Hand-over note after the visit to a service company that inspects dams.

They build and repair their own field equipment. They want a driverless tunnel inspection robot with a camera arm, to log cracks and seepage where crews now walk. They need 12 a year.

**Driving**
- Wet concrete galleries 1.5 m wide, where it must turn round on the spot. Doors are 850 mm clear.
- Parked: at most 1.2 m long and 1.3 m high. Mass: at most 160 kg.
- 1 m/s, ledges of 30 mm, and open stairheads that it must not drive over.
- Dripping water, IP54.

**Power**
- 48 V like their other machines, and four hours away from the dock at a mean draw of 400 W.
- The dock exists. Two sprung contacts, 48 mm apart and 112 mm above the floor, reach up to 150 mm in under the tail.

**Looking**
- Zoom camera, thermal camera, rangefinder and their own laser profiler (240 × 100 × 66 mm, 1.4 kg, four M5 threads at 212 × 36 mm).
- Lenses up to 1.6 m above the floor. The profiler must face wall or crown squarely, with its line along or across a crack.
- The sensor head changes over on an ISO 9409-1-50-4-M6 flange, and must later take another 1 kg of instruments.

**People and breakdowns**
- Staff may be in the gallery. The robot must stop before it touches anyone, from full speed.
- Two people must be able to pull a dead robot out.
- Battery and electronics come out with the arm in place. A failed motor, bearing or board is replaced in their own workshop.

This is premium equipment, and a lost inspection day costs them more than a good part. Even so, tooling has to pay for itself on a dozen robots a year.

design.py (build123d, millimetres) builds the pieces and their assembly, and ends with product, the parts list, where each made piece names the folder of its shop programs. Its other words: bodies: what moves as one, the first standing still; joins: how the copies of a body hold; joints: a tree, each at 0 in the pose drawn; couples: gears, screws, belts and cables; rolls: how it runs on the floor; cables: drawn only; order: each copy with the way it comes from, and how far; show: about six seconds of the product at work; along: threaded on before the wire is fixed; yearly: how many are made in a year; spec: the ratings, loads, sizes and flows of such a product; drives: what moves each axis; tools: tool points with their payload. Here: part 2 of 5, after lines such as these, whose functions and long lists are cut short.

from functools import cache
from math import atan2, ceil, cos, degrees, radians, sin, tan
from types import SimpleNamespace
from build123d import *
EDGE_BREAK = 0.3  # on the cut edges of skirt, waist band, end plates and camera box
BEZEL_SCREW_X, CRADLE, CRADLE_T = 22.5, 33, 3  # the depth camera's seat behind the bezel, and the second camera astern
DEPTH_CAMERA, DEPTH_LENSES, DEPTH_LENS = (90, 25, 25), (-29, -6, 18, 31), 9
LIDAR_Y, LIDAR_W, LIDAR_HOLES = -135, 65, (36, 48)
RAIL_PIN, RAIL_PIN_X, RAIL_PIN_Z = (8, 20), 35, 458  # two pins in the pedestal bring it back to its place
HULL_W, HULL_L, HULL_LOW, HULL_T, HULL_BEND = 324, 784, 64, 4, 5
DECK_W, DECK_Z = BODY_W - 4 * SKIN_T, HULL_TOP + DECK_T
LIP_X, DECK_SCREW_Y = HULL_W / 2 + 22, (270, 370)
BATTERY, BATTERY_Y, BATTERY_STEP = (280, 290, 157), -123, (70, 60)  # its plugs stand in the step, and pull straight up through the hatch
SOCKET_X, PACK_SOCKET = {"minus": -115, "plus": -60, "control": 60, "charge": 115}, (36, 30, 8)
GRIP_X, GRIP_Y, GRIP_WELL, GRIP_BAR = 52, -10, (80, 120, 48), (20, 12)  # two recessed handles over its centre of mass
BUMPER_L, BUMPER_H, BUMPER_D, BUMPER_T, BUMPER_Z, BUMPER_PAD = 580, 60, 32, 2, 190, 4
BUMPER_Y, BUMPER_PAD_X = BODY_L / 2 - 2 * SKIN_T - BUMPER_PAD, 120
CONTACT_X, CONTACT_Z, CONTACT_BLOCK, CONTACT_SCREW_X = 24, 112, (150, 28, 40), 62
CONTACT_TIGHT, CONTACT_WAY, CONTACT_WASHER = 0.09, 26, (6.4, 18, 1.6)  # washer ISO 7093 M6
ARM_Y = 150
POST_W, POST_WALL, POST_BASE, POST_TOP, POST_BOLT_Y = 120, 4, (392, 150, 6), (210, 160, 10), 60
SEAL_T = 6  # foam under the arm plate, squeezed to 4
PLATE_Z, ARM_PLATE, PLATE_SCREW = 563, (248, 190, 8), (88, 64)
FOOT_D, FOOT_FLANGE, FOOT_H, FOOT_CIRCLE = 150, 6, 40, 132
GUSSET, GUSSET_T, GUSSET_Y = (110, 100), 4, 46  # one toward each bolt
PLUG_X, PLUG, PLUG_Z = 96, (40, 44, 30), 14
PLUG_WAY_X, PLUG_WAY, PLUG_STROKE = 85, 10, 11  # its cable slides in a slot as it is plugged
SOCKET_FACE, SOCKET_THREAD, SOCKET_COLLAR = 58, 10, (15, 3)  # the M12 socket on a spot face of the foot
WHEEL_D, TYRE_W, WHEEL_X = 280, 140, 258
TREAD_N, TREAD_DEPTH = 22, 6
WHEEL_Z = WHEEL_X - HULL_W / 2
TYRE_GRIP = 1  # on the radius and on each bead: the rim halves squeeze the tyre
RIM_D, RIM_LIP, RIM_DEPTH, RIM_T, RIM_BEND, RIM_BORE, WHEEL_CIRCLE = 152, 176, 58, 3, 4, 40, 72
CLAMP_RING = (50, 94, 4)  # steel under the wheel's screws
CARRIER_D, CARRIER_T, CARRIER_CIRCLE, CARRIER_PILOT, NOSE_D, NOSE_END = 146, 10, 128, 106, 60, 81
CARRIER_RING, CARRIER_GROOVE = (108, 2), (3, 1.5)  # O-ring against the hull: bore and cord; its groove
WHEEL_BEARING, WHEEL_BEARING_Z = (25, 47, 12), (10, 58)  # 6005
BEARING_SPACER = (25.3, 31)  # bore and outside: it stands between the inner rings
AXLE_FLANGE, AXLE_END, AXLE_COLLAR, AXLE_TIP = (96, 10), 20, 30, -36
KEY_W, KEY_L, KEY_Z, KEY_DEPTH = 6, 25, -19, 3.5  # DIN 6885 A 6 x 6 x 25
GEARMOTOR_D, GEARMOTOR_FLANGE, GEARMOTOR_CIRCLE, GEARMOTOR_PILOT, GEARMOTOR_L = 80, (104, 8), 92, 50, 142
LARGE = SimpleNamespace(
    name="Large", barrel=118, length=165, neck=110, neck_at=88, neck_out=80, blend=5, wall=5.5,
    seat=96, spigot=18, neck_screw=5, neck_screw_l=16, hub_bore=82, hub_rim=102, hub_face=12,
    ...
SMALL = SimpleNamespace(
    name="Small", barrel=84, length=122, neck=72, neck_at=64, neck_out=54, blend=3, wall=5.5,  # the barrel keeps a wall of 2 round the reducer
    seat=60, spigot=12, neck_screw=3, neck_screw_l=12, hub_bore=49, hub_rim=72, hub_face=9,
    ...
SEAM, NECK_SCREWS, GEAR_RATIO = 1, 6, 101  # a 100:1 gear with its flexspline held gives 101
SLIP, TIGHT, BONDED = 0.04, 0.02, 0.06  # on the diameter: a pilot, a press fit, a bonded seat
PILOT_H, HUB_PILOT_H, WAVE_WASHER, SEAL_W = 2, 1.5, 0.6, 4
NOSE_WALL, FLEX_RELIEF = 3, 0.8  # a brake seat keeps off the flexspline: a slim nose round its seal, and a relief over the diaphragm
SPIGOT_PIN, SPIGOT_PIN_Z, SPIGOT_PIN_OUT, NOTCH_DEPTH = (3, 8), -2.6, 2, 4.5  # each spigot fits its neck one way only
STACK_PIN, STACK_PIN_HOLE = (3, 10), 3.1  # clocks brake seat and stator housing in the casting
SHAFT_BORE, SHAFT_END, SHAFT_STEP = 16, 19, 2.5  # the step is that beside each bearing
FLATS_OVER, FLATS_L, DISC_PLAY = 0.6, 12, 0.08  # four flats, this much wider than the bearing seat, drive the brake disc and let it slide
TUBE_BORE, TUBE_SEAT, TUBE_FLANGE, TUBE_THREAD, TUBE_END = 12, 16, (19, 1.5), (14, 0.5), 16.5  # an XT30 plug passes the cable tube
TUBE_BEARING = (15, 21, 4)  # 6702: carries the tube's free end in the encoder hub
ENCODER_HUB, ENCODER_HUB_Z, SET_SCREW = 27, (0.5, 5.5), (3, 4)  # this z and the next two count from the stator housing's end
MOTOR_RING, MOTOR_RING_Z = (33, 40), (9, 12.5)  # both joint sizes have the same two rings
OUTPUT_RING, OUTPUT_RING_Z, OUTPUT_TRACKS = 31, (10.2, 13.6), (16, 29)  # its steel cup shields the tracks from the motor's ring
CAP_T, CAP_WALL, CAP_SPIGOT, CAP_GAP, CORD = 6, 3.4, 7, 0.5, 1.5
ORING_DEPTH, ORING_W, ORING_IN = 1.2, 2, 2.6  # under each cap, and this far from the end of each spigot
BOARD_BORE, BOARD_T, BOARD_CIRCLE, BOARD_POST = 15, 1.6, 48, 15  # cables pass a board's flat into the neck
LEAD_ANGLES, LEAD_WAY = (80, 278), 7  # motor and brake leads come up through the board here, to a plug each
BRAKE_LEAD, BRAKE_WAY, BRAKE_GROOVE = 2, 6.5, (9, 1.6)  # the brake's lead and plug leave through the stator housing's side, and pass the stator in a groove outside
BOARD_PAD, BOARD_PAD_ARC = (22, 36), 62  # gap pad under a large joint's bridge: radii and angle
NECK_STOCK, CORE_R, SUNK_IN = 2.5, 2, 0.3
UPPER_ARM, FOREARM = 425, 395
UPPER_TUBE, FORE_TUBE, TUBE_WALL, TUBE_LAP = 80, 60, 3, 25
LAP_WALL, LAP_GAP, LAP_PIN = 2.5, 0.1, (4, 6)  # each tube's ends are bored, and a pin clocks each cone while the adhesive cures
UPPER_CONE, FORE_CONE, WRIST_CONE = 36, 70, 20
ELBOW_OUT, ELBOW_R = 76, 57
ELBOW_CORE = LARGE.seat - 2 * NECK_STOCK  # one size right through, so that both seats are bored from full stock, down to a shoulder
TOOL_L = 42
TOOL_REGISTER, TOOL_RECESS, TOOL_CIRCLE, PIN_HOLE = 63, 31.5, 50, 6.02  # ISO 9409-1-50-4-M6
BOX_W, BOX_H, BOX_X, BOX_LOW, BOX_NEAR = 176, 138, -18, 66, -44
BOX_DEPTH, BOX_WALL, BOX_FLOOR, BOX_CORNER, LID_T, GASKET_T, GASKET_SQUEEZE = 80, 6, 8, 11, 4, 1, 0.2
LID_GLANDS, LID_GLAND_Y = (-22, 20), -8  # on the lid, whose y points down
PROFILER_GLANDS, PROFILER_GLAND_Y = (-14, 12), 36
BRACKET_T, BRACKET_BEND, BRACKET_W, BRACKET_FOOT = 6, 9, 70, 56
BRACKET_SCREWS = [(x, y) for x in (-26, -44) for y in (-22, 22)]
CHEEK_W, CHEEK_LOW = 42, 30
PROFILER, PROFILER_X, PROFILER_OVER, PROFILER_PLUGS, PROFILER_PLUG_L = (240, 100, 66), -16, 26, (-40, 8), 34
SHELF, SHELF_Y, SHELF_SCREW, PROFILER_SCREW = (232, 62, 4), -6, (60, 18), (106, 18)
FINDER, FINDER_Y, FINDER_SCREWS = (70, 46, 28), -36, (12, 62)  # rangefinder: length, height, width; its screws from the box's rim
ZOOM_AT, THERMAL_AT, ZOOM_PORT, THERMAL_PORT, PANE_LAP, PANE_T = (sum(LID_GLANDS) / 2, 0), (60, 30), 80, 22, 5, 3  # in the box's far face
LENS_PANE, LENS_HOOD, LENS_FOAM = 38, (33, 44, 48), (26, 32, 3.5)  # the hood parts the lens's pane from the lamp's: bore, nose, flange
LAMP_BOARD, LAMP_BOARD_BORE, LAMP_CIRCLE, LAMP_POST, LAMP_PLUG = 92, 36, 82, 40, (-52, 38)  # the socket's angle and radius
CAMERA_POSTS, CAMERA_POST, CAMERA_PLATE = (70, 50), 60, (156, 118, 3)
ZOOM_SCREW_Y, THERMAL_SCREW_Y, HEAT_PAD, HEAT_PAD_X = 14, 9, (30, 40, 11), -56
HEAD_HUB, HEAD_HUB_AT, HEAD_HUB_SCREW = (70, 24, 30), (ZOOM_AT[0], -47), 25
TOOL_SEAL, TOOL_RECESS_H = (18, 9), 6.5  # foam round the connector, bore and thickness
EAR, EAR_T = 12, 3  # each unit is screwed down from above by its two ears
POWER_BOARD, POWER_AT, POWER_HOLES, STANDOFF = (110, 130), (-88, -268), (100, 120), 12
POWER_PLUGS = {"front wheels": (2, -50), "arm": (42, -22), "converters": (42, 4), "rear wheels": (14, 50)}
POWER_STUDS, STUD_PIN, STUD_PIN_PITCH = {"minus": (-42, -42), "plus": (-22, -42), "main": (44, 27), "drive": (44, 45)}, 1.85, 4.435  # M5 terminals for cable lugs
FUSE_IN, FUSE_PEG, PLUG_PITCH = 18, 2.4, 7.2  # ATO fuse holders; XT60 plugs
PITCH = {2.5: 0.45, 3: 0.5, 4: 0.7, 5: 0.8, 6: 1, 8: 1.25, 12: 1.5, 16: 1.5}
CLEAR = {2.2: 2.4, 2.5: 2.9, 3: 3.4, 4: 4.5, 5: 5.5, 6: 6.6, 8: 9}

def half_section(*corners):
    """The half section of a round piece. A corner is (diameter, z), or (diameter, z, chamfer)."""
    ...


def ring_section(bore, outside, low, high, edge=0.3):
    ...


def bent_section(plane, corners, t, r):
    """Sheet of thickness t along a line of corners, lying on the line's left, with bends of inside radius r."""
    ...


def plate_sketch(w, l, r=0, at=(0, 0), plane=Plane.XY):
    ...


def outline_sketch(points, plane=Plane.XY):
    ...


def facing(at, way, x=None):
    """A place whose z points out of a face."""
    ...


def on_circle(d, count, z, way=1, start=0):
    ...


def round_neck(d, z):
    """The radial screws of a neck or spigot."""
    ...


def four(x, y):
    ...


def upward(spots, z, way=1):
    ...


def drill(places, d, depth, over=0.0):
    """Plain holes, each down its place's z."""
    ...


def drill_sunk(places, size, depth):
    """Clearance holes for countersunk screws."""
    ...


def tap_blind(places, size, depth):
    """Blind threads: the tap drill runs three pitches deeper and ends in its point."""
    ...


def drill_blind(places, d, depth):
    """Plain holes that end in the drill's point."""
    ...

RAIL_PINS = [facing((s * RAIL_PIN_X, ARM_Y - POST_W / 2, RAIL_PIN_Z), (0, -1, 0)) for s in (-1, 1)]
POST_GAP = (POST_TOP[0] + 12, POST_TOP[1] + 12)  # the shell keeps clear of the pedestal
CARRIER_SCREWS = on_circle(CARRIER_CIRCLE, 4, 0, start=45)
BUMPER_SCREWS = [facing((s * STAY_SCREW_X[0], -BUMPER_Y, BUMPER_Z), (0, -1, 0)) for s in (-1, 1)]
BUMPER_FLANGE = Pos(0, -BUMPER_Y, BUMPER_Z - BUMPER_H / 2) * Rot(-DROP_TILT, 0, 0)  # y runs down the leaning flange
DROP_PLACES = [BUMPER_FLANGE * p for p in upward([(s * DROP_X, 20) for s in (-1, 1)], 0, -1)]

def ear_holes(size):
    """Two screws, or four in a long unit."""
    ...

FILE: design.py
def make_bumper_beam():
    low, top, edge = BUMPER_Z - BUMPER_H / 2, BUMPER_Z + BUMPER_H / 2, point(BUMPER_FLANGE, (0, BUMPER_D, 0))
    with BuildPart() as beam:
        extrude(bent_section(Plane.YZ, [(BUMPER_D - BUMPER_Y, top), (-BUMPER_Y, top), (-BUMPER_Y, low), (edge.Y, edge.Z)], BUMPER_T, BUMPER_T), BUMPER_L / 2, both=True)
        drill(BUMPER_SCREWS, CLEAR[6] + 0.6, BUMPER_T)
        drill(DROP_PLACES, 12.4, BUMPER_T + 1, 1)
    return beam.part


def make_bumper_pad():
    with BuildPart() as pad:
        extrude(plate_sketch(120, BUMPER_H - 12, 6), BUMPER_PAD)
    return pad.part


def make_contact_block():
    """Insulates the two charging contacts from the rear plate, on which it stands."""
    length, depth, height = CONTACT_BLOCK
    with BuildPart() as block:
        extrude(plate_sketch(length, height), depth)
        drill(upward([(s * CONTACT_SCREW_X, 0) for s in (-1, 1)], depth), CLEAR[5], depth)
        drill(upward([(s * CONTACT_X, 0) for s in (-1, 1)], depth), 16, depth)
    return block.part


def make_contact_gasket():
    length, _, height = CONTACT_BLOCK
    with BuildPart() as gasket:
        extrude(plate_sketch(length, height), GASKET_T)
        drill(upward([(s * CONTACT_SCREW_X, 0) for s in (-1, 1)], GASKET_T), CLEAR[5], GASKET_T)
        drill(upward([(s * CONTACT_X, 0) for s in (-1, 1)], GASKET_T), CONTACT_WAY, GASKET_T)
    return gasket.part


def make_charging_contact():
    """Pressed into the block; a wide washer under its terminal screw keeps it there."""
    depth = CONTACT_BLOCK[1]
    with BuildPart() as contact:
        revolve(half_section((0, -depth), (16 + CONTACT_TIGHT, -depth, 1), (16 + CONTACT_TIGHT, 0), (30, 0, 0.3), (30, 5, 1.5), (0, 5)), Axis.Z)
        tap_blind(upward([(0, 0)], -depth, -1), 6, 12)
    return contact.part


POST_Z = DECK_Z + POST_BASE[2]
POST_H = PLATE_Z - POST_TOP[2] - POST_Z
FOOT_SCREWS = on_circle(FOOT_CIRCLE, 4, 0, start=45)
PLUG_SCREWS = [(PLUG_X + 10, s * 15) for s in (-1, 1)]


def make_pedestal_base():
    with BuildPart() as base:
        extrude(plate_sketch(*POST_BASE[:2], 8), POST_BASE[2])
        drill(upward(four(LIP_X, POST_BOLT_Y), POST_BASE[2]), CLEAR[8], POST_BASE[2])
        drill(upward([(0, 0)], POST_BASE[2]), POST_W - 30, POST_BASE[2])
    return base.part


def make_pedestal_post():
    with BuildPart() as post:
        extrude(plate_sketch(POST_W, POST_W, 2 * POST_WALL), POST_H)
        extrude(plate_sketch(POST_W - 2 * POST_WALL, POST_W - 2 * POST_WALL, POST_WALL), POST_H, mode=Mode.SUBTRACT)
        drill([Pos(0, -ARM_Y, -POST_Z) * p for p in RAIL_PINS], RAIL_PIN[0], POST_WALL)
    return post.part


def make_pedestal_gusset():
    w, h = GUSSET
    with BuildPart() as gusset:
        extrude(outline_sketch([(0, 8), (8, 0), (w, 0), (w, 12), (12, h), (0, h)]), GUSSET_T, dir=(0, 0, 1))
    return gusset.part


def plug_way(run=PLUG_STROKE):
    with BuildSketch() as slot, Locations((PLUG_WAY_X + run / 2, 0)):
        SlotCenterToCenter(run, PLUG_WAY)
    return slot.sketch


def make_pedestal_top():
    t = POST_TOP[2]
    with BuildPart() as top:
        extrude(plate_sketch(*POST_TOP[:2], 8), t)
        drill([Pos(0, 0, t) * p for p in FOOT_SCREWS], 8, t)
        drill(upward(four(*PLATE_SCREW), t), 6, t)
        drill(upward([(0, 0)], t), 40, t)
        extrude(plug_way(POST_TOP[0] / 2), t, mode=Mode.SUBTRACT)
    return top.part


def make_arm_plate():
    t = ARM_PLATE[2]
    with BuildPart() as plate:
        extrude(plate_sketch(*ARM_PLATE[:2], 6), t)
        drill([Pos(0, 0, t) * p for p in FOOT_SCREWS], CLEAR[8], t)
        drill_sunk(upward(four(*PLATE_SCREW), t), 6, t)
        drill(upward([(0, 0)], t), 40, t)
        extrude(plug_way(), t, mode=Mode.SUBTRACT)
        drill(upward(PLUG_SCREWS, t), 4, t)
    return plate.part


def make_connector_gasket():
    with BuildPart() as gasket:
        extrude(plate_sketch(*PLUG[:2], 4, (PLUG_X, 0)), GASKET_T)
        extrude(plug_way(), GASKET_T, mode=Mode.SUBTRACT)
        drill(upward(PLUG_SCREWS, GASKET_T), CLEAR[4], GASKET_T)
    return gasket.part


def make_plinth_seal():
    """Foam, squeezed between the plinth and the arm plate."""
    with BuildPart() as seal:
        extrude(plate_sketch(ARM_PLATE[0] - 4, ARM_PLATE[1], 6), SEAL_T)
        extrude(plate_sketch(*POST_GAP, 8), SEAL_T, mode=Mode.SUBTRACT)
    return seal.part


# ================================================================ wheel drives
BEARING_END = WHEEL_BEARING_Z[1] + WHEEL_BEARING[2]
AXLE_FACE = WHEEL_Z - RIM_T
BORE_GROOVE, SHAFT_GROOVE = (49.5, 1.85), (23.9, 1.3)  # DIN 472 47 and DIN 471 25
GEARMOTOR_SCREWS = on_circle(GEARMOTOR_CIRCLE, 4, -HULL_T, -1)


def carrier_groove():
    (bore, _), (width, depth) = CARRIER_RING, CARRIER_GROOVE
    with BuildPart() as groove:
        revolve(half_section((bore, 0), (bore + 2 * width, 0), (bore + 2 * width, depth), (bore, depth)), Axis.Z)
    return groove.part


def make_wheel_carrier():
    bore, (groove, width) = WHEEL_BEARING[1], BORE_GROOVE
    with BuildPart() as carrier:
        revolve(half_section((GEARMOTOR_PILOT, -HULL_T, 0.5), (CARRIER_PILOT, -HULL_T, 0.5), (CARRIER_PILOT, 0), (CARRIER_D, 0, 0.5), (CARRIER_D, CARRIER_T, 1),
                             (NOSE_D + 8, CARRIER_T), (NOSE_D, CARRIER_T + 4), (NOSE_D, NOSE_END, 1), (bore, NOSE_END, 0.8),
                             (bore, BEARING_END + width), (groove, BEARING_END + width), (groove, BEARING_END), (bore, BEARING_END),
                             (bore, WHEEL_BEARING_Z[0]), (bore - 6, WHEEL_BEARING_Z[0]), (bore - 6, 0), (GEARMOTOR_PILOT, 0)), Axis.Z)
        add(carrier_groove(), mode=Mode.SUBTRACT)
        drill([Pos(0, 0, CARRIER_T) * p for p in CARRIER_SCREWS], CLEAR[8], CARRIER_T)
        tap_blind(GEARMOTOR_SCREWS, 5, 9)
    return carrier.part


def make_bearing_spacer():
    with BuildPart() as spacer:
        revolve(ring_section(*BEARING_SPACER, 0, WHEEL_BEARING_Z[1] - WHEEL_BEARING_Z[0] - WHEEL_BEARING[2]), Axis.Z)
    return spacer.part


def key_sketch(plane, tight=0):
    with BuildSketch(plane) as sketch:
        SlotOverall(KEY_L, KEY_W - tight)
    return sketch.sketch


KEY_PLANE = Plane((AXLE_END / 2 - KEY_DEPTH, 0, KEY_Z), x_dir=(0, 0, 1), z_dir=(1, 0, 0))


def make_axle():
    seat, end, (groove, width), clip = WHEEL_BEARING[0] + TIGHT / 2, AXLE_END - TIGHT, SHAFT_GROOVE, WHEEL_BEARING_Z[0]
    d, t = AXLE_FLANGE
    with BuildPart() as axle:
        revolve(half_section((0, AXLE_TIP), (end, AXLE_TIP, 1), (end, 2), (seat, 2, 1), (seat, clip - width), (groove, clip - width), (groove, clip), (seat, clip),
                             (seat, BEARING_END), (AXLE_COLLAR, BEARING_END, 0.5), (AXLE_COLLAR, AXLE_FACE - t - 1.5), (AXLE_COLLAR + 3, AXLE_FACE - t),
                             (d, AXLE_FACE - t, 0.5), (d, AXLE_FACE, 0.5), (RIM_BORE - 0.4, AXLE_FACE), (RIM_BORE - 0.4, AXLE_FACE + 8, 1), (0, AXLE_FACE + 8)), Axis.Z)
        drill(on_circle(WHEEL_CIRCLE, 6, AXLE_FACE), 8, t)
        extrude(key_sketch(KEY_PLANE, TIGHT), KEY_W, mode=Mode.SUBTRACT)
    return axle.part


def make_rim_half():
    lip = RIM_DEPTH - RIM_T
    with BuildPart() as rim:
        revolve(bent_section(Plane.XZ, [(RIM_BORE / 2, 0), (RIM_D / 2, 0), (RIM_D / 2, lip), (RIM_LIP / 2, lip)], RIM_T, RIM_BEND), Axis.Z)
        drill(on_circle(WHEEL_CIRCLE, 6, RIM_T), CLEAR[8], RIM_T)
    return rim.part


def make_clamp_ring():
    bore, outside, t = CLAMP_RING
    with BuildPart() as clamp:
        Cylinder(outside / 2, t, align=(Align.CENTER, Align.CENTER, Align.MIN))
        drill([Pos(0, 0, t)], bore, t)
        drill(on_circle(WHEEL_CIRCLE, 6, t), CLEAR[8], t)
    return clamp.part


def tyre_section(inset):
    half, r, seat, bead = TYRE_W / 2 - inset, WHEEL_D / 2 - inset, RIM_D / 2 - TYRE_GRIP, RIM_DEPTH - RIM_T + TYRE_GRIP
    side = [(seat, bead - RIM_BEND), (seat + RIM_BEND, bead), (RIM_LIP / 2 + 2, bead), (RIM_LIP / 2 + 14, half), (r, half)]
    with BuildSketch(Plane.XZ) as sketch:
        Polygon(*[(x, -z) for x, z in side], *side[::-1], align=None)
        fillet(sketch.vertices().group_by(Axis.X)[-1], 24 - inset)
    return sketch.sketch


def make_tyre():
    with BuildPart() as tread:
        revolve(tyre_section(0), Axis.Z)
        revolve(tyre_section(TREAD_DEPTH), Axis.Z, mode=Mode.SUBTRACT)
        with Locations(*[Rot(0, 0, (i + 0.5 + (side > 0) / 2) * 360 / TREAD_N) * Pos(WHEEL_D / 2, 0, side * 43) * Rot(side * 14, 0, 0) for i in range(TREAD_N) for side in (-1, 1)]):
            Box(50, 10, 76, mode=Mode.INTERSECT)
    with BuildPart() as tyre:
        revolve(tyre_section(0), Axis.Z)
        add(tread.part, mode=Mode.SUBTRACT)
    return tyre.part


def make_gearmotor():
    """Gearhead, flat motor, brake and encoder in one line."""
    face, (flange, t), d, end = -HULL_T, GEARMOTOR_FLANGE, GEARMOTOR_D, -HULL_T - GEARMOTOR_L
    with BuildPart() as case:
        revolve(half_section((0, end), (d - 24, end, 1), (d - 24, end + 14), (d - 6, end + 14, 1), (d - 6, end + 38), (d, end + 38, 1), (d, end + 82), (d - 4, end + 82), (d - 4, end + 85), (d, end + 85),
                             (d, face - t), (flange, face - t), (flange, face, 0.5), (GEARMOTOR_PILOT - SLIP, face), (GEARMOTOR_PILOT - SLIP, face + 3, 0.5),
                             (34.1, face + 3), (34.1, -12), (38.2, -12), (38.2, -20), (34.1, -20), (34.1, -42), (0, -42)), Axis.Z)
        drill(GEARMOTOR_SCREWS, CLEAR[5], 0, t)
    return case.part


def make_gearmotor_output():
    with BuildPart() as sleeve:
        revolve(half_section((AXLE_END, -41), (34, -41), (34, -19.9), (38, -19.9), (38, -12.1), (34, -12.1), (34, -1), (AXLE_END, -1, 0.5)), Axis.Z)
        extrude(plate_sketch(2 * (KEY_W - KEY_DEPTH + 0.3), KEY_W + TIGHT, at=(AXLE_END / 2, 0)), -42, mode=Mode.SUBTRACT)
    return sleeve.part


def make_axle_key():
    with BuildPart() as key:
        extrude(key_sketch(KEY_PLANE), KEY_W)
    return key.part


# ================================================================ arm joints
def neck_place(j):
    """The mouth of a housing's neck: z points out of it."""
    return facing((j.neck_out, 0, j.neck_at), (1, 0, 0), (0, 0, 1))


def neck_screws(j, d=None):
    """From a neck's mouth: where its radial screws sit."""
    return round_neck((d or j.neck) - 2 * SUNK_IN, -j.spigot / 2)


def housing_end(j):
    return j.length - CAP_T - CAP_GAP


def gear_screws(j, z):
    return on_circle(j.gear_circle, j.screws, z, -1, 180 / j.screws)


def hub_screws(j, z):
    return on_circle(j.hub_circle, j.hub_screws, z, -1, 180 / j.hub_screws)


def hub_pin(j, z):
    return on_circle(j.hub_circle, 1, z, -1, 180)


def stack_pin(j, z):
    return on_circle(j.gear_circle, 1, z, -1, 180)


def spigot_pin(j):
    """Its outer end, from a neck's mouth."""
    return facing((j.seat / 2 + SPIGOT_PIN_OUT, 0, SPIGOT_PIN_Z), (1, 0, 0))


def board_screws(z):
    return on_circle(BOARD_CIRCLE, 3, z, start=60)


def brake_way(j):
    """On the floor of the stator housing's groove, between brake and stator. x runs along the joint."""
    return Rot(0, 0, LEAD_ANGLES[1]) * facing((j.cup / 2 - BRAKE_GROOVE[1], 0, j.stator_z[0] - 1), (1, 0, 0), (0, 0, 1))


def housing_outside(j, stock=0):
    """A barrel with a neck blended into its side. stock lengthens the three ends for the casting."""
    with BuildPart() as body:
        with Locations(Pos(0, 0, SEAM - stock) * Rot(0, 0, 180)):
            Cylinder(j.barrel / 2, housing_end(j) - SEAM + 2 * stock, align=(Align.CENTER, Align.CENTER, Align.MIN))
        with Locations(neck_place(j) * Pos(0, 0, stock)):
            Cylinder(j.neck / 2, j.neck_out + stock, align=(Align.CENTER, Align.CENTER, Align.MAX))
        fillet([e for e in body.edges() if e.geom_type not in (GeomType.LINE, GeomType.CIRCLE)], j.blend)
    return body.part


def housing_room(j, reach=0, stock=0):
    """The cored room: the barrel's, narrowed by the ring that the reducer is screwed to, and the neck's."""
    room, ring = j.barrel - 2 * j.wall, j.ring - 2 * stock
    with BuildSketch(Plane.XZ) as bore:
        add(Plane.XZ.to_local_coords(half_section((0, -reach), (room, -reach), (room, j.shoulder - stock), (ring, j.shoulder - stock), (ring, j.ring_end), (room, j.ring_end),
                                                  (room, j.length + reach), (0, j.length + reach))))
        fillet(bore.vertices().group_by(Axis.X)[-1].sort_by(Axis.Y)[1:3], CORE_R)
    with BuildPart() as core:
        with Locations(neck_place(j) * Pos(0, 0, reach)):
            Cylinder(j.seat / 2 - NECK_STOCK, j.neck_out + reach, align=(Align.CENTER, Align.CENTER, Align.MAX))
        Cylinder(j.barrel / 2 - 1, j.ring_end, align=(Align.CENTER, Align.CENTER, Align.MIN), rotation=(0, 0, 180), mode=Mode.SUBTRACT)
        fillet([e for e in core.edges() if e.geom_type not in (GeomType.LINE, GeomType.CIRCLE)], CORE_R)
        revolve(Rot(0, 0, 180) * bore.sketch, Axis.Z)
    return core.part


def notch_sketch(j, cutter=0):
    """Takes a spigot's pin; with a cutter's diameter, the path of its centre."""
    with BuildSketch() as notch, Locations((j.seat / 2, 0)):
        SlotCenterToCenter(2 * SPIGOT_PIN_OUT, SPIGOT_PIN[0] + SLIP - cutter)
    return notch.sketch


def notch_cut(j):
    with BuildPart() as notch:
        extrude(notch_sketch(j), -NOTCH_DEPTH)
    return notch.part


def seat_cut(j):
    """The bore that takes a spigot, down from a neck's mouth."""
    with BuildPart() as bore:
        revolve(half_section((0, 0), (j.seat + 1, 0), (j.seat, -0.5), (j.seat, -j.spigot - 0.5), (0, -j.spigot - 0.5)), Axis.Z)
        add(notch_cut(j))
    return bore.part


def housing(j):
    end = housing_end(j)
    with BuildPart() as part:
        add(housing_outside(j))
        add(housing_room(j), mode=Mode.SUBTRACT)
        revolve(half_section((0, SEAM), (j.gear + 1, SEAM), (j.gear, SEAM + 0.5), (j.gear, j.shoulder), (0, j.shoulder)), Axis.Z, mode=Mode.SUBTRACT)
        revolve(half_section((0, end), (j.cap_seat + 1, end), (j.cap_seat, end - 0.5), (j.cap_seat, end - CAP_SPIGOT - 1), (0, end - CAP_SPIGOT - 1)), Axis.Z, mode=Mode.SUBTRACT)
        add(neck_place(j) * seat_cut(j), mode=Mode.SUBTRACT)
        drill_sunk([neck_place(j) * p for p in neck_screws(j)], j.neck_screw, (j.neck - j.seat) / 2 + 1)
        tap_blind(gear_screws(j, j.shoulder), j.screw, j.gear_z[0] + j.gear_screw_l - j.shoulder + 2 * PITCH[j.screw])
        drill_blind(stack_pin(j, j.shoulder), STACK_PIN_HOLE, 4)
    return part.part


def spigot_corners(j):
    """From the bore round to the shoulder. The O-ring lies beyond the screws, so that their holes don't pass it by."""
    d, root, z = j.seat - j.play, j.seat - 2 * ORING_DEPTH, ORING_IN - j.spigot
    return [(j.hub_bore, -j.spigot, 0.5), (d, -j.spigot, 0.8), (d, z - ORING_W / 2), (root, z - ORING_W / 2), (root, z + ORING_W / 2), (d, z + ORING_W / 2), (d, 0)]


def spigot_holes(j):
    wall = (j.seat - j.hub_bore) / 2 + 1
    drill(neck_screws(j, j.seat + 2 * SUNK_IN), j.neck_screw, wall)
    drill([spigot_pin(j)], SPIGOT_PIN[0], wall + SPIGOT_PIN_OUT)


def hub(j):
    """Screwed and pinned to the reducer's output; its spigot enters the next link's neck, and the cable tube is pressed into its middle."""
    floor, pilot = j.hub_face - j.web, j.out_bore - SLIP
    with BuildPart() as part:
        revolve(half_section(*spigot_corners(j), (j.hub_rim, 0, 0.3), (j.hub_rim, j.hub_face, 1),
                             (pilot, j.hub_face), (pilot, j.hub_face + HUB_PILOT_H, 0.4), (TUBE_SEAT, j.hub_face + HUB_PILOT_H, 0.4), (TUBE_SEAT, floor, 0.4), (j.hub_bore, floor)), Axis.Z)
        drill(hub_screws(j, floor), CLEAR[j.screw], j.web)
        drill(hub_pin(j, floor), j.hub_pin[0], j.web)
        spigot_holes(j)
    return part.part


def input_seal_z(j):
    return j.seat_end + PILOT_H - j.bearing[2] - 1 - SEAL_W


def relief_span(j):
    """From a brake seat's nose out to the reducer's rigid ring."""
    return j.input_seal + 2 * NOSE_WALL, j.out_ring + 2


def flex_relief(j):
    return ring(*relief_span(j), j.gear_z[1], j.gear_z[1] + FLEX_RELIEF, 0)


def brake_seat(j):
    """Between reducer and motor: it carries the seal that keeps the gear's grease in, the front bearing and, on its inner face, the brake.
    It bears on the reducer's outer ring alone, and one bore of the housing centres both."""
    back, top, (_, seat, width), (slim, _), nose = j.gear_z[1], j.seat_end + PILOT_H, j.bearing, relief_span(j), input_seal_z(j)
    seat -= TIGHT / 2
    with BuildPart() as part:
        revolve(half_section((seat - 3, nose + SEAL_W), (j.input_seal, nose + SEAL_W), (j.input_seal, nose, 0.3), (slim, nose, 0.5), (slim, back), (j.gear - SLIP, back, 0.4), (j.gear - SLIP, j.seat_end, 0.4),
                             (j.motor - SLIP, j.seat_end), (j.motor - SLIP, top, 0.5), (seat, top, 0.4), (seat, top - width), (seat - 3, top - width)), Axis.Z)
        add(flex_relief(j), mode=Mode.SUBTRACT)
        drill(gear_screws(j, back), CLEAR[j.screw] - 0.2, j.seat_end - back)
        drill(stack_pin(j, back), STACK_PIN_HOLE, j.seat_end - back)
        drill(on_circle(j.brake_circle, 3, top), j.brake_screw, top - back)
    return part.part


def rear_bearing_z(j):
    return j.stator_z[1] + 2


def brake_groove(j, cutter=0):
    """From the brake lead's hole, out past the stator housing's end; with a cutter's diameter, the path of its centre."""
    run = j.cup_end - brake_way(j).position.Z
    with BuildSketch() as groove, Locations((run / 2, 0)):
        SlotCenterToCenter(run, BRAKE_GROOVE[0] - cutter)
    return groove.sketch


def stator_housing(j):
    (_, seat, width), rear, floor = j.bearing, rear_bearing_z(j), rear_bearing_z(j) + j.bearing[2] + WAVE_WASHER
    seat += SLIP / 2  # the rear bearing slides under its wave washer's preload, and the housing lifts off it
    shoulder = [(j.cup, rear + 3, 1), (j.boss, rear + 3)] if j.boss < j.cup else []
    with BuildPart() as part:
        revolve(half_section((j.motor, j.seat_end, 0.5), (j.gear - j.play, j.seat_end, 0.4), (j.gear - j.play, j.shoulder, 0.6), (j.cup, j.shoulder), *shoulder, (j.boss, j.cup_end, 0.5),
                             (seat - 3, j.cup_end, 0.3), (seat - 3, floor), (seat, floor), (seat, rear, 0.4), (j.motor - 8, rear), (j.motor - 8, j.stator_z[1]), (j.motor, j.stator_z[1])), Axis.Z)
        drill(gear_screws(j, j.seat_end), CLEAR[j.screw] - 0.2, j.shoulder - j.seat_end)
        drill(stack_pin(j, j.seat_end), STACK_PIN[0], j.shoulder - j.seat_end)
        drill(on_circle(2 * j.lead_r, 1, j.cup_end, start=LEAD_ANGLES[0]), j.lead_hole, j.cup_end - j.stator_z[1])
        extrude(brake_way(j) * brake_groove(j), BRAKE_GROOVE[1] + 1, mode=Mode.SUBTRACT)
        drill([brake_way(j)], BRAKE_WAY, (j.cup - j.motor) / 2)
        tap_blind(board_screws(j.cup_end), 3, 4.5)
    return part.part


def flats_sketch(j, play=0):
    """The shaft's section under the brake disc."""
    across = j.bearing[0] + FLATS_OVER + play
    with BuildSketch(Plane.XY.offset(j.seat_end + PILOT_H)) as sketch:
        Circle((j.bearing[0] + SHAFT_STEP + play) / 2)
        Rectangle(across, across, 45, mode=Mode.INTERSECT)
    return sketch.sketch


def shaft_seats(j):
    """The rotor shaft's ground seats, each as diameter, from and to: wave generator, front and rear bearing, encoder hub."""
    d, (low, high) = j.bearing[0], [j.cup_end + z for z in ENCODER_HUB_Z]
    return [(d - 1 + j.tight, *j.wave_z), (d + TIGHT / 2, j.wave_z[1], j.seat_end + PILOT_H), (d + TIGHT / 2, rear_bearing_z(j), low), (SHAFT_END - SLIP / 2, low, high - 0.3)]


def rotor_shaft(j):
    (cam, start, step), (seat, _, front), (_, rear, neck), (end, _, tip) = shaft_seats(j)
    (low, high), collar, rotor = j.stator_z, j.bearing[0] + SHAFT_STEP, j.rotor_bore - BONDED
    with BuildPart() as part:
        revolve(half_section((SHAFT_BORE, start), (cam, start, 0.4), (cam, step), (seat, step, 0.1), (seat, front), (collar, front), (collar, low + 2),
                             (rotor, low + 2, 0.4), (rotor, high - 1), (rotor + 3, high - 1), (rotor + 3, high + 0.5), (collar, high + 0.5), (collar, rear, 0.3), (seat, rear),
                             (seat, neck, 0.1), (end, neck), (end, tip, 0.4), (SHAFT_BORE, tip)), Axis.Z)
        with Locations((0, 0, front)), PolarLocations((j.bearing[0] + FLATS_OVER) / 2, 4, 45):
            Box(SHAFT_STEP, collar, FLATS_L, align=(Align.MIN, Align.CENTER, Align.MIN), mode=Mode.SUBTRACT)
    return part.part


def cable_tube(j):
    """Pressed into the hub up to its flange; its seat ends flush with the hub, short of the rotor shaft.
    The far end runs in a bearing, and the output's encoder ring is screwed against its shoulder."""
    floor, face, shoulder, end = j.hub_face - j.web, j.hub_face + HUB_PILOT_H, j.cup_end + OUTPUT_RING_Z[0], j.cup_end + TUBE_END
    (flange, t), seat, body, thread = TUBE_FLANGE, TUBE_SEAT + 2 * TIGHT, TUBE_BEARING[0] - TIGHT / 2, TUBE_THREAD[0]
    with BuildPart() as part:
        revolve(half_section((TUBE_BORE, floor - t, 1), (flange, floor - t), (flange, floor), (seat, floor), (seat, face, 0.3), (body, face),
                             (body, shoulder, 0.1), (thread, shoulder), (thread, end, 0.3), (TUBE_BORE, end, 0.4)), Axis.Z)
    return part.part


SET_SCREW_PLACE = facing(((SHAFT_END - SLIP / 2) / 2 + SET_SCREW[1], 0, sum(ENCODER_HUB_Z) / 2), (1, 0, 0))


def make_encoder_hub():
    """On the rotor shaft's end, by a set screw. It carries the motor's encoder ring and the cable tube's bearing."""
    (low, floor), (_, seat, width), (bore, rim), face = ENCODER_HUB_Z, TUBE_BEARING, MOTOR_RING, MOTOR_RING_Z[0]
    seat -= TIGHT / 2
    with BuildPart() as part:
        revolve(half_section((SHAFT_END, low, 0.1), (ENCODER_HUB, low, 0.3), (ENCODER_HUB, face - 2), (rim, face - 2), (rim, face), (bore - BONDED, face),
                             (bore - BONDED, floor + width), (seat, floor + width, 0.3), (seat, floor), (SHAFT_END, floor)), Axis.Z)
        drill([SET_SCREW_PLACE], SET_SCREW[0], SET_SCREW[1] + 1, 1)
    return part.part


def oring_z(j):
    return j.length - CAP_T - CAP_SPIGOT / 2


def cap(j):
    under, spigot, root, groove = j.length - CAP_T, j.cap_seat - 0.1, j.cap_seat - 2 * ORING_DEPTH, oring_z(j)
    with BuildPart() as part:
        revolve(half_section((0, j.length - CAP_WALL), (j.cap_seat - 8, j.length - CAP_WALL), (j.cap_seat - 8, under - CAP_SPIGOT, 0.4), (spigot, under - CAP_SPIGOT, 0.6),
                             (spigot, groove - ORING_W / 2), (root, groove - ORING_W / 2), (root, groove + ORING_W / 2), (spigot, groove + ORING_W / 2),
                             (spigot, under), (j.barrel, under, 0.3), (j.barrel, j.length, 2), (0, j.length)), Axis.Z)
        drill_sunk(board_screws(j.length), 3, CAP_WALL)
    return part.part


def drive_board(j):
    with BuildPart() as board:
        Cylinder(j.board / 2, BOARD_T, align=(Align.CENTER, Align.CENTER, Align.MIN))
        split(bisect_by=Plane.YZ.offset(j.flat), keep=Keep.BOTTOM)
        drill(upward([(0, 0)], BOARD_T), BOARD_BORE, BOARD_T)
        drill(board_screws(BOARD_T), 3.2, BOARD_T)
        drill([Rot(0, 0, a) * Pos(j.way_r, 0, BOARD_T) for a in LEAD_ANGLES], LEAD_WAY, BOARD_T)
    return board.part

def make_board_heat_pad():
    """Carries the bridge's heat down into the stator housing. Soft, and drawn as it sits, without the prints of the board's parts."""
    inner, outer = BOARD_PAD
    with BuildPart() as pad:
        revolve(Rot(0, 0, -BOARD_PAD_ARC / 2) * ring_section(2 * inner, 2 * outer, 0, BOARD_POST, 0), Axis.Z, BOARD_PAD_ARC)
    return pad.part


def race(j, play):
    """The crossed rollers' track, from the output side inward."""
    middle, d = sum(j.gear_z) / 2 - 2, j.out_ring + play
    return [(d, middle - 1.5), (d + 3, middle), (d, middle + 1.5)]


def reducer(j):
    """Outer ring of the crossed roller bearing, with the flexspline."""
    (low, high), out = j.gear_z, j.out_ring + 0.1
    with BuildPart() as part:
        revolve(half_section((out, low), *race(j, 0.1), (out, high - 1.5), (j.flex, high - 1.5), (j.flex, j.wave_z[0]), (j.flex - 1, j.wave_z[0]), (j.flex - 1, high, 0.3),
                             (j.gear - SLIP, high, 0.4), (j.gear - SLIP, low, 0.4)), Axis.Z)
        drill(gear_screws(j, low), CLEAR[j.screw] - 0.2, high - low)
    return part.part


def reducer_output(j):
    """Circular spline and inner ring; the short series has a web in front of its teeth."""
    web = [(j.flex + 1, j.hub_face + j.out_thread), (j.out_bore, j.hub_face + j.out_thread)] if j.out_bore < j.flex else []
    with BuildPart() as part:
        revolve(half_section((j.out_bore, j.hub_face, 0.3), (j.out_ring, j.hub_face, 0.3), *race(j, 0), (j.out_ring, j.gear_z[1] - 2), (j.flex + 1, j.gear_z[1] - 2), *web), Axis.Z)
        drill(hub_screws(j, j.hub_face), j.screw, j.out_thread)
        drill(hub_pin(j, j.hub_face), j.hub_pin[0] + 0.1, 5)  # the pilot centres the hub, the pin clocks it
    return part.part


def ring(bore, outside, low, high, edge=0.3):
    with BuildPart() as part:
        revolve(ring_section(bore, outside, low, high, edge), Axis.Z)
    return part.part


def wave_generator(j):
    return ring(j.bearing[0] - 1, j.flex - 1.2, *j.wave_z)


def stator(j):
    (low, high), d, bore = j.stator_z, j.motor - BONDED, j.gap + 0.8
    with BuildPart() as part:
        revolve(half_section((bore + 2, low, 1), (d - 5, low, 1), (d - 5, low + 3), (d, low + 3), (d, high, 0.4), (d - 9, high), (d - 9, high + 1.5, 0.5), (bore + 2, high + 1.5, 0.5),
                             (bore + 2, high), (bore, high), (bore, low + 3), (bore + 2, low + 3)), Axis.Z)
    return part.part


def rotor(j):
    return ring(j.rotor_bore, j.gap, j.stator_z[0] + 3, j.stator_z[1] - 1)


def brake(j):
    """Magnet body with springs and armature; the disc turns in its gap. The friction plate laps the front bearing's outer ring, and holds it in its seat."""
    low, (d, h), bore = j.seat_end + PILOT_H, j.brake, j.bearing[0] + 7
    with BuildPart() as part:
        revolve(half_section((j.brake_plate, low), (d, low), (d, low + h, 0.5), (bore, low + h), (bore, low + 4.2), (j.brake_circle - 5, low + 4.2), (j.brake_circle - 5, low + 1.8),
                             (j.brake_plate, low + 1.8)), Axis.Z)
        drill(on_circle(j.brake_circle, 3, low + h), CLEAR[j.brake_screw], h)
    return part.part


def brake_disc(j):
    """It floats on the shaft's flats, so that the armature clamps it on both faces."""
    low, boss = j.seat_end + PILOT_H, j.bearing[0] + SHAFT_STEP + 4
    foot = [(0, low + 1), (boss, low + 1), (boss, low + 2)] if boss < j.brake_plate else [(0, low + 2)]  # only the large one's boss enters the friction plate
    with BuildPart() as part:
        revolve(half_section(*foot, (j.brake_circle - 6, low + 2), (j.brake_circle - 6, low + 4), (boss, low + 4), (boss, low + 10), (0, low + 10)), Axis.Z)
        extrude(flats_sketch(j, DISC_PLAY), FLATS_L, mode=Mode.SUBTRACT)
    return part.part


def lip_seal(shaft, bore, low, high):
    with BuildPart() as part:
        revolve(half_section((shaft + 1, low), (bore, low), (bore, high, 0.4), (shaft + 1, high), (shaft - 0.4, (low + high) / 2)), Axis.Z)
    return part.part


def o_ring(bore, cord):
    with BuildPart() as part:
        Torus((bore + cord) / 2, cord / 2)
    return part.part


# ================================================================ arm links
FOOT_MOUTH, FOOT_SOCKET = Pos(0, 0, FOOT_H), facing((SOCKET_FACE, 0, PLUG_Z), (1, 0, 0), (0, 0, 1))
ELBOW_MOUTHS = [facing((ELBOW_OUT, 0, 0), (1, 0, 0), (0, 0, 1)), facing((0, 0, ELBOW_OUT), (0, 0, 1), (1, 0, 0))]
UPPER_TUBE_L = UPPER_ARM - LARGE.neck_out - ELBOW_OUT - 2 * UPPER_CONE
FORE_TUBE_L = FOREARM - LARGE.neck_out - SMALL.neck_out - FORE_CONE - WRIST_CONE
TOOL_SCREWS = on_circle(TOOL_CIRCLE, 4, 0, start=45)
TOOL_PIN = Pos(TOOL_CIRCLE / 2, 0, 0)


def make_foot():
    j, seat_z = LARGE, FOOT_H - LARGE.spigot - 1
    with BuildPart() as foot:
        revolve(half_section((j.seat - 4, 0, 0.5), (FOOT_D, 0, 0.5), (FOOT_D, FOOT_FLANGE, 1), (j.barrel, FOOT_FLANGE), (j.barrel, FOOT_H, 0.5), (j.seat, FOOT_H, 0.5), (j.seat, seat_z), (j.seat - 4, seat_z)), Axis.Z)
        drill([Pos(0, 0, FOOT_FLANGE) * p for p in FOOT_SCREWS], CLEAR[8], FOOT_FLANGE)
        drill_sunk([FOOT_MOUTH * p for p in neck_screws(j, j.barrel)], j.neck_screw, (j.barrel - j.seat) / 2 + 1)
        drill([FOOT_SOCKET], 12, 15)
        drill([FOOT_SOCKET], SOCKET_COLLAR[0] + 0.5, 0, 2)
        add(FOOT_MOUTH * notch_cut(j), mode=Mode.SUBTRACT)
    return foot.part


def lap_pin(tube, z, side=1):
    return facing((0, side * tube / 2, z), (0, side, 0))


def link_cone(j, tube, length):
    """Joins a neck to a tube, which is bonded over its nose and pinned."""
    nose = tube - 2 * LAP_WALL - LAP_GAP
    bore = tube - 2 * LAP_PIN[1]
    with BuildPart() as cone:
        revolve(half_section(*spigot_corners(j), (j.neck, 0, 0.4), (j.neck, 4), (tube + 1, length), (nose, length),
                             (nose, length + TUBE_LAP, 0.8), (bore, length + TUBE_LAP, 0.5), (bore, length - 6), (j.hub_bore, 2)), Axis.Z)
        spigot_holes(j)
        drill([lap_pin(tube, length + TUBE_LAP / 2)], LAP_PIN[0], LAP_PIN[1] + 1)
    return cone.part


def make_upper_arm_cone():
    return link_cone(LARGE, UPPER_TUBE, UPPER_CONE)


def make_forearm_cone():
    return link_cone(LARGE, FORE_TUBE, FORE_CONE)


def make_wrist_cone():
    return link_cone(SMALL, FORE_TUBE, WRIST_CONE)


def link_tube(d, length, far_side):
    """far_side: whether the far cone's pin lies on the near one's side."""
    bore, seat, lap = d - 2 * TUBE_WALL, d - 2 * LAP_WALL, TUBE_LAP + 1
    with BuildPart() as tube:
        revolve(half_section((bore, lap + 1), (seat, lap), (seat, 0, 0.4), (d, 0), (d, length), (seat, length, 0.4), (seat, length - lap), (bore, length - lap - 1)), Axis.Z)
        drill([lap_pin(d, TUBE_LAP / 2), lap_pin(d, length - TUBE_LAP / 2, far_side)], LAP_PIN[0], TUBE_WALL + 1)
    return tube.part


def make_upper_arm_tube():
    return link_tube(UPPER_TUBE, UPPER_TUBE_L, 1)


def make_forearm_tube():
    return link_tube(FORE_TUBE, FORE_TUBE_L, -1)


def elbow_body(d, reach=0):
    """A quarter bend with a straight at each end."""
    with BuildSketch(Plane.YZ.offset(ELBOW_R)) as section:
        Circle(d / 2)
    with BuildPart() as body:
        revolve(section.sketch, Axis((ELBOW_R, 0, ELBOW_R), (0, 1, 0)), 90)
        with Locations(*[mouth * Pos(0, 0, reach) for mouth in ELBOW_MOUTHS]):
            Cylinder(d / 2, ELBOW_OUT - ELBOW_R + reach, align=(Align.CENTER, Align.CENTER, Align.MAX))
    return body.part


def make_elbow():
    j = LARGE
    with BuildPart() as elbow:
        add(elbow_body(j.neck))
        add(elbow_body(ELBOW_CORE), mode=Mode.SUBTRACT)
        for mouth in ELBOW_MOUTHS:
            add(mouth * seat_cut(j), mode=Mode.SUBTRACT)
            drill_sunk([mouth * p for p in neck_screws(j)], j.neck_screw, (j.neck - j.seat) / 2 + 1)
    return elbow.part


def make_tool_flange():
    """Its face, ISO 9409-1-50-4-M6, is at z = 0 and looks down; the neck's mouth is on top."""
    j, seat_z = SMALL, TOOL_L - SMALL.spigot - 1
    with BuildPart() as flange:
        revolve(half_section((TOOL_RECESS, 0, 0.5), (TOOL_REGISTER, 0, 0.5), (TOOL_REGISTER, 6), (j.neck, 6, 1), (j.neck, TOOL_L, 0.5), (j.seat, TOOL_L, 0.5), (j.seat, seat_z),
                             (j.seat - 4, seat_z), (j.seat - 4, 17), (24, 17), (24, TOOL_RECESS_H), (TOOL_RECESS, TOOL_RECESS_H)), Axis.Z)
        tap_blind([p * Rot(180, 0, 0) for p in TOOL_SCREWS], 6, 11.6)
        drill([TOOL_PIN * Rot(180, 0, 0)], PIN_HOLE, 17)
        drill_sunk([Pos(0, 0, TOOL_L) * p for p in neck_screws(j)], j.neck_screw, (j.neck - j.seat) / 2 + 1)
        add(Pos(0, 0, TOOL_L) * notch_cut(j), mode=Mode.SUBTRACT)
    return flange.part


def make_flange_seal():
    bore, t = TOOL_SEAL
    with BuildPart() as seal:
        revolve(half_section((bore, 0), (TOOL_RECESS - 0.5, 0), (TOOL_RECESS - 0.5, t), (bore, t)), Axis.Z)
    return seal.part


# ================================================================ head
FLANGE_PLACE = facing((0, 0, 0), (-1, 0, 0), (0, 0, -1))  # the tool flange, seen from the head
BOX_TOP, BOX_RIM = BOX_LOW + BOX_H, BOX_NEAR + LID_T + GASKET_T - GASKET_SQUEEZE
BOX_PLACE = Pos(BOX_X, BOX_RIM, BOX_LOW + BOX_H / 2) * Rot(-90, 0, 0)  # z from the rim to the far face, y down
LID_SCREWS = [(s * (BOX_W - BOX_WALL) / 2, 0) for s in (-1, 1)] + [(x, s * (BOX_H - BOX_WALL) / 2) for x in (-66, 0, 66) for s in (-1, 1)]
LID_WAYS = [(x, LID_GLAND_Y) for x in LID_GLANDS] + [(x, PROFILER_GLAND_Y) for x in PROFILER_GLANDS]
SHELF_SCREWS = [(BOX_X + x, SHELF_Y + y) for x, y in four(*SHELF_SCREW)]
PROFILER_SCREWS = [(PROFILER_X + x, SHELF_Y + y) for x, y in four(*PROFILER_SCREW)]
FINDER_PLACES = [facing((-BOX_W / 2, FINDER_Y, z), (-1, 0, 0)) for z in FINDER_SCREWS]
FINDER_WAY = sum(FINDER_SCREWS) / 2
CAMERA_Z = BOX_DEPTH - BOX_FLOOR - CAMERA_POST  # the face of the camera plate
CAMERA_SCREWS = [(x, y + s * pitch) for (x, y), pitch in ((ZOOM_AT, ZOOM_SCREW_Y), (THERMAL_AT, THERMAL_SCREW_Y)) for s in (-1, 1)]
PORTS, PANE_Z = [(ZOOM_AT, ZOOM_PORT), (THERMAL_AT, THERMAL_PORT)], BOX_DEPTH - PANE_T - 0.5
HUB_SCREWS = [(HEAD_HUB_AT[0] + s * HEAD_HUB_SCREW, HEAD_HUB_AT[1]) for s in (-1, 1)]
LAMP_SCREWS = on_circle(LAMP_CIRCLE, 3, 0, start=90)


def make_head_bracket():
    cheek = -BRACKET_W / 2 - BRACKET_BEND - BRACKET_T - 1
    with BuildPart() as bracket:
        extrude(bent_section(Plane.XZ, [(BRACKET_T, -BRACKET_W / 2 - 1), (BRACKET_T, BOX_LOW), (-BRACKET_FOOT, BOX_LOW)], BRACKET_T, BRACKET_BEND), BRACKET_W / 2, both=True)
        extrude(bent_section(Plane.YZ.offset(-BRACKET_FOOT), [(0, BOX_LOW), (cheek, BOX_LOW), (cheek, CHEEK_LOW)], BRACKET_T, BRACKET_BEND), CHEEK_W, dir=(1, 0, 0))
        drill([FLANGE_PLACE * p for p in TOOL_SCREWS], CLEAR[6], BRACKET_T)
        drill([FLANGE_PLACE * TOOL_PIN], 6, BRACKET_T)
        drill([FLANGE_PLACE], 16, BRACKET_T)
        drill(upward(BRACKET_SCREWS, BOX_LOW), CLEAR[5] + 0.3, BRACKET_T)
    return bracket.part


def make_camera_box():
    floor, into = BOX_DEPTH - BOX_FLOOR, BOX_PLACE.inverse()
    with BuildPart() as box:
        extrude(plate_sketch(BOX_W, BOX_H, 4), BOX_DEPTH)
        extrude(plate_sketch(BOX_W - 2 * BOX_WALL, BOX_H - 2 * BOX_WALL, BOX_CORNER), floor, mode=Mode.SUBTRACT)
        for at, port in PORTS:
            drill(upward([at], BOX_DEPTH), port, BOX_FLOOR)
            drill(upward([at], BOX_DEPTH), port + 2 * PANE_LAP + 2, BOX_DEPTH - PANE_Z)
        levels = box.edges().group_by(Axis.Z)
        chamfer(levels[0] + levels[-1], EDGE_BREAK)
        tap_blind(upward(LID_SCREWS, 0, -1), 3, 7)
        tap_blind(upward(four(*CAMERA_POSTS), floor, -1), 3, 4.5)
        drill([into * p for p in upward(BRACKET_SCREWS, BOX_LOW, -1)], 5, BOX_WALL)
        drill([into * p for p in upward(SHELF_SCREWS, BOX_TOP)] + FINDER_PLACES, 4, BOX_WALL)
        drill([facing((-BOX_W / 2, FINDER_Y, FINDER_WAY), (-1, 0, 0))], 8, BOX_WALL)
    return box.part


def make_box_lid():
    with BuildPart() as lid:
        extrude(plate_sketch(BOX_W, BOX_H, 4), LID_T)
        drill(upward(LID_SCREWS, LID_T), CLEAR[3] - 0.2, LID_T)
        drill(upward(LID_WAYS, LID_T), 12, LID_T)
    return lid.part


def make_box_gasket():
    with BuildPart() as gasket:
        extrude(plate_sketch(BOX_W, BOX_H, 4), GASKET_T)
        extrude(plate_sketch(BOX_W - 2 * BOX_WALL - 2, BOX_H - 2 * BOX_WALL - 2, BOX_CORNER), GASKET_T, mode=Mode.SUBTRACT)
        drill(upward(LID_SCREWS, GASKET_T), CLEAR[3] - 0.2, GASKET_T)
    return gasket.part


def make_finder_gasket():
    """Round the rangefinder's lead. x runs along its screws."""
    with BuildPart() as gasket:
        extrude(plate_sketch(*FINDER[:2], 3), GASKET_T)
        drill(upward([(z - FINDER_WAY, 0) for z in FINDER_SCREWS], GASKET_T), CLEAR[4], GASKET_T)
        drill(upward([(0, 0)], GASKET_T), 8, GASKET_T)
    return gasket.part


def make_profiler_shelf():
    t = SHELF[2]
    with BuildPart() as shelf:
        extrude(plate_sketch(*SHELF[:2], 4, (PROFILER_X, SHELF_Y)), t)
        drill_sunk(upward(SHELF_SCREWS, t), 4, t)
        drill(upward(PROFILER_SCREWS, t), CLEAR[5], t)
    return shelf.part


def make_camera_plate():
    t = CAMERA_PLATE[2]
    with BuildPart() as plate:
        extrude(plate_sketch(*CAMERA_PLATE[:2], 8), -t)
        drill(upward(four(*CAMERA_POSTS) + CAMERA_SCREWS + HUB_SCREWS, 0), CLEAR[3], t)
        drill([Pos(*ZOOM_AT) * p for p in LAMP_SCREWS], 3, t)
        drill(upward(LID_WAYS, 0), 14, t)  # a way behind each gland
    return plate.part


def make_lens_hood():
    """Bonded into the lamp's pane, it holds the lens's own pane, so that no light crosses from one to the other. z = 0 is the panes' inner face."""
    bore, nose, flange = LENS_HOOD
    with BuildPart() as hood:
        revolve(half_section((bore, -6, 0.8), (flange, -6, 2), (flange, 0), (nose - 0.2, 0), (nose - 0.2, PANE_T + 3, 0.5), (LENS_PANE + 0.4, PANE_T + 3, 0.5), (LENS_PANE + 0.4, 0), (bore, 0)), Axis.Z)
    return hood.part


def make_lamp_board():
    with BuildPart() as board:
        Cylinder(LAMP_BOARD / 2, BOARD_T, align=(Align.CENTER, Align.CENTER, Align.MIN))
        drill(upward([(0, 0)], BOARD_T), LAMP_BOARD_BORE, BOARD_T)
        drill([Pos(0, 0, BOARD_T) * p for p in LAMP_SCREWS], 3.2, BOARD_T)
    return board.part


def inboard(name):
    """The way from a plug of the power board to its fuse, and places along and beside that way from the plug's plus pin."""
    x, y = POWER_PLUGS[name]
    angle = 180 if abs(y) < 45 else 90 if y < 0 else 270
    return angle, lambda u, v=0: tuple((Pos(x, y) * Rot(0, 0, angle) * Pos(u, v - PLUG_PITCH / 2)).position)[:2]


def make_power_board():
    with BuildPart() as board:
        extrude(plate_sketch(*POWER_BOARD), BOARD_T)
        drill(upward(four(POWER_HOLES[0] / 2, POWER_HOLES[1] / 2), BOARD_T), 3.2, BOARD_T)
        drill(upward([inboard(name)[1](FUSE_IN) for name in POWER_PLUGS], BOARD_T), FUSE_PEG, BOARD_T)
        with Locations(*POWER_STUDS.values()), GridLocations(STUD_PIN_PITCH, STUD_PIN_PITCH, 3, 3):
            Hole(STUD_PIN / 2)
    return board.part


# ================================================================ bought units
def make_profiler():
    w, l, h = PROFILER
    near = BOX_NEAR - PROFILER_OVER
    with BuildPart() as unit:
        extrude(plate_sketch(w, l, 3, (PROFILER_X, near + l / 2)), h)
        chamfer(unit.edges().group_by(Axis.Z)[-1], 2)
        for x, window in ((-84, 44), (84, 30)):  # camera and laser
            extrude(plate_sketch(window, 36, 4, (PROFILER_X + x, h / 2), Plane.XZ.offset(-near - l)), 2, mode=Mode.SUBTRACT)
        drill(upward(PROFILER_SCREWS, 0, -1), 5, 10)
        drill(upward([(x, near + 11) for x in PROFILER_PLUGS], 0, -1), 12, 10)
    return unit.part


def make_profiler_plug():
    with BuildPart() as plug:
        revolve(half_section((0, 8), (12, 8), (12, 0), (15, 0), (15, -10), (13, -10), (13, 8 - PROFILER_PLUG_L), (9, -PROFILER_PLUG_L), (0, -PROFILER_PLUG_L)), Axis.Z)
    return plug.part


def make_rangefinder():
    l, h, w = FINDER
    with BuildPart() as unit:
        extrude(plate_sketch(h, l, 3, (FINDER_Y, FINDER_WAY), Plane.YZ.offset(-BOX_W / 2)), -w)
        drill(FINDER_PLACES, CLEAR[4], 0, w)
        drill([p * Pos(0, 0, w) for p in FINDER_PLACES], 8, w - 20)
        drill(upward([(-(BOX_W + w) / 2, FINDER_Y + y) for y in (-11, 11)], FINDER_WAY + l / 2), 16, 1.5)  # its two lenses
    return unit.part


def camera_block(w, h, body, lens, pitch):
    with BuildPart() as unit:
        extrude(plate_sketch(w, h, 2), body)
        revolve(half_section((0, body), (lens, body), (lens, CAMERA_POST + 2, 1), (lens - 5, CAMERA_POST + 2), (0, CAMERA_POST)), Axis.Z)
        drill(upward([(0, -pitch), (0, pitch)], 0, -1), 3, 7)
    return unit.part


def make_zoom_camera():
    return camera_block(34, 42, 36, 30, ZOOM_SCREW_Y)


def make_thermal_camera():
    return camera_block(28, 28, 32, 20, THERMAL_SCREW_Y)


def make_head_hub():
    with BuildPart() as unit:
        extrude(plate_sketch(*HEAD_HUB[:2], 2, HEAD_HUB_AT), HEAD_HUB[2])
        drill(upward(HUB_SCREWS, 0, -1), 3, 7)
    return unit.part


def block(w, l, h, r=0):
    with BuildPart() as part:
        extrude(plate_sketch(w, l, r), h)
    return part.part


def disc(d, h):
    with BuildPart() as part:
        Cylinder(d / 2, h, align=(Align.CENTER, Align.CENTER, Align.MIN))
    return part.part


def make_flange_connector():
    with BuildPart() as unit:
        revolve(half_section((0, -9), (16, -9), (16, 0), (22, 0), (22, 5), (19, 5), (19, 7), (22, 7), (22, 24, 3), (0, 24)), Axis.Z)
    return unit.part


def make_arm_socket():
    """Without its pins and their key."""
    collar, t = SOCKET_COLLAR
    with BuildPart() as unit:
        revolve(half_section((0, -SOCKET_THREAD), (12, -SOCKET_THREAD), (12, 0), (collar, 0), (collar, t), (11, t), (11, t + PLUG_STROKE, 0.5), (0, t + PLUG_STROKE)), Axis.Z)
    return unit.part


def make_arm_connector():
    """The arm's base connector: a hood on the arm plate, whose sleeve seals on the socket in the foot."""
    (w, l, h), low, mouth = PLUG, GASKET_T - GASKET_SQUEEZE, FOOT_SOCKET * Pos(0, 0, SOCKET_COLLAR[1] + 0.5)
    with BuildPart() as unit:
        extrude(plate_sketch(w, l, 4, (PLUG_X, 0), Plane.XY.offset(low)), h - low)
        chamfer(unit.edges().group_by(Axis.Z)[-1], 2)
        with Locations(mouth):
            Cylinder(SOCKET_COLLAR[0] / 2, PLUG_X - mouth.position.X, align=(Align.CENTER, Align.CENTER, Align.MIN))
        drill([mouth], 11, 0, PLUG_STROKE)
        with Locations((PLUG_X - w / 2 - 7, 0, h - 4)):
            Box(16, 30, 5)  # locking lever
        drill(upward(PLUG_SCREWS, h), CLEAR[4], h)
        drill(upward(PLUG_SCREWS, h), 7.6, h - 23)
    return unit.part


def make_lidar():
    with BuildPart() as unit:
        extrude(plate_sketch(LIDAR_W, LIDAR_W, 5), 34)
        revolve(half_section((0, 34), (60, 34), (60, 37), (48, 42), (0, 42)), Axis.Z)
        with Locations((0, 0, 19)), GridLocations(LIDAR_W, 6, 2, 8):
            Box(6, 3, 24, mode=Mode.SUBTRACT)  # cooling ribs down both sides
        drill(upward(four(LIDAR_HOLES[0] / 2, LIDAR_HOLES[1] / 2), 0, -1), 3, 7)
    return unit.part


def make_lidar_dome():
    with BuildPart() as dome:
        with Locations((0, 0, 39)):
            Sphere(22)
        split(bisect_by=Plane.XY.offset(42), keep=Keep.TOP)
    return dome.part


def make_depth_camera():
    with BuildSketch() as face:
        SlotOverall(*DEPTH_CAMERA[:2])
    with BuildPart() as unit:
        extrude(face.sketch, DEPTH_CAMERA[2])
        drill(upward([(x, 0) for x in DEPTH_LENSES], DEPTH_CAMERA[2]), DEPTH_LENS, 0.6)
        drill(upward([(s * BEZEL_SCREW_X, 0) for s in (-1, 1)], 0, -1), 3, 6)
    return unit.part


def make_drop_sensor():
    with BuildPart() as unit:
        revolve(half_section((0, 10), (12, 10), (12, 4), (17, 4), (17, 0), (12, 0), (12, -30), (0, -30)), Axis.Z)
    return unit.part


def panel_control(*head):
    with BuildPart() as unit:
        revolve(half_section((0, -45), (20, -45), (20, -14), (22, -14), (22, 0), (30, 0), (30, 6), *head), Axis.Z)
    return unit.part


def make_stop_button():
    return panel_control((28, 6), (28, 20), (18, 20), (18, 30), (40, 30), (40, 41, 3), (0, 43))


def make_main_switch():
    return panel_control((22, 6), (20, 18, 2), (0, 18))


def make_rescue_socket():
    return panel_control((27, 6), (27, 14, 1), (0, 14))


def make_battery():
    (w, l, h), (step, drop) = BATTERY, BATTERY_STEP
    with BuildPart() as pack:
        extrude(plate_sketch(w, l, 8), h)
        with Locations((0, l / 2, h)):
            Box(w, 2 * step, 2 * drop, mode=Mode.SUBTRACT)
        with Locations(*[(x, (l - step) / 2, h - drop) for x in SOCKET_X.values()]):
            Box(*PACK_SOCKET, align=(Align.CENTER, Align.CENTER, Align.MIN))
        with Locations(*[(s * GRIP_X, GRIP_Y, h) for s in (-1, 1)]):
            Box(*GRIP_WELL, align=(Align.CENTER, Align.CENTER, Align.MAX), mode=Mode.SUBTRACT)
        for s in (-1, 1):
            extrude(plate_sketch(*GRIP_BAR, 5, (s * GRIP_X, h - GRIP_BAR[1] / 2 - 1), Plane.XZ.offset(-GRIP_Y)), GRIP_WELL[1] / 2, both=True)
    return pack.part


def electric_unit(size):
    """A cased unit with cooling grooves and two ears."""
    w, l, h = size
    with BuildPart() as unit:
        extrude(plate_sketch(w, l, 3), EAR_T)
        extrude(plate_sketch(w - 2 * EAR, l, 3), h)
        with Locations((0, 0, h)), GridLocations(12, 0, int(w // 12) - 3, 1):
            Box(6, l, 8, mode=Mode.SUBTRACT)
        drill(upward(ear_holes(size), EAR_T), CLEAR[4] + 0.3, EAR_T)
    return unit.part
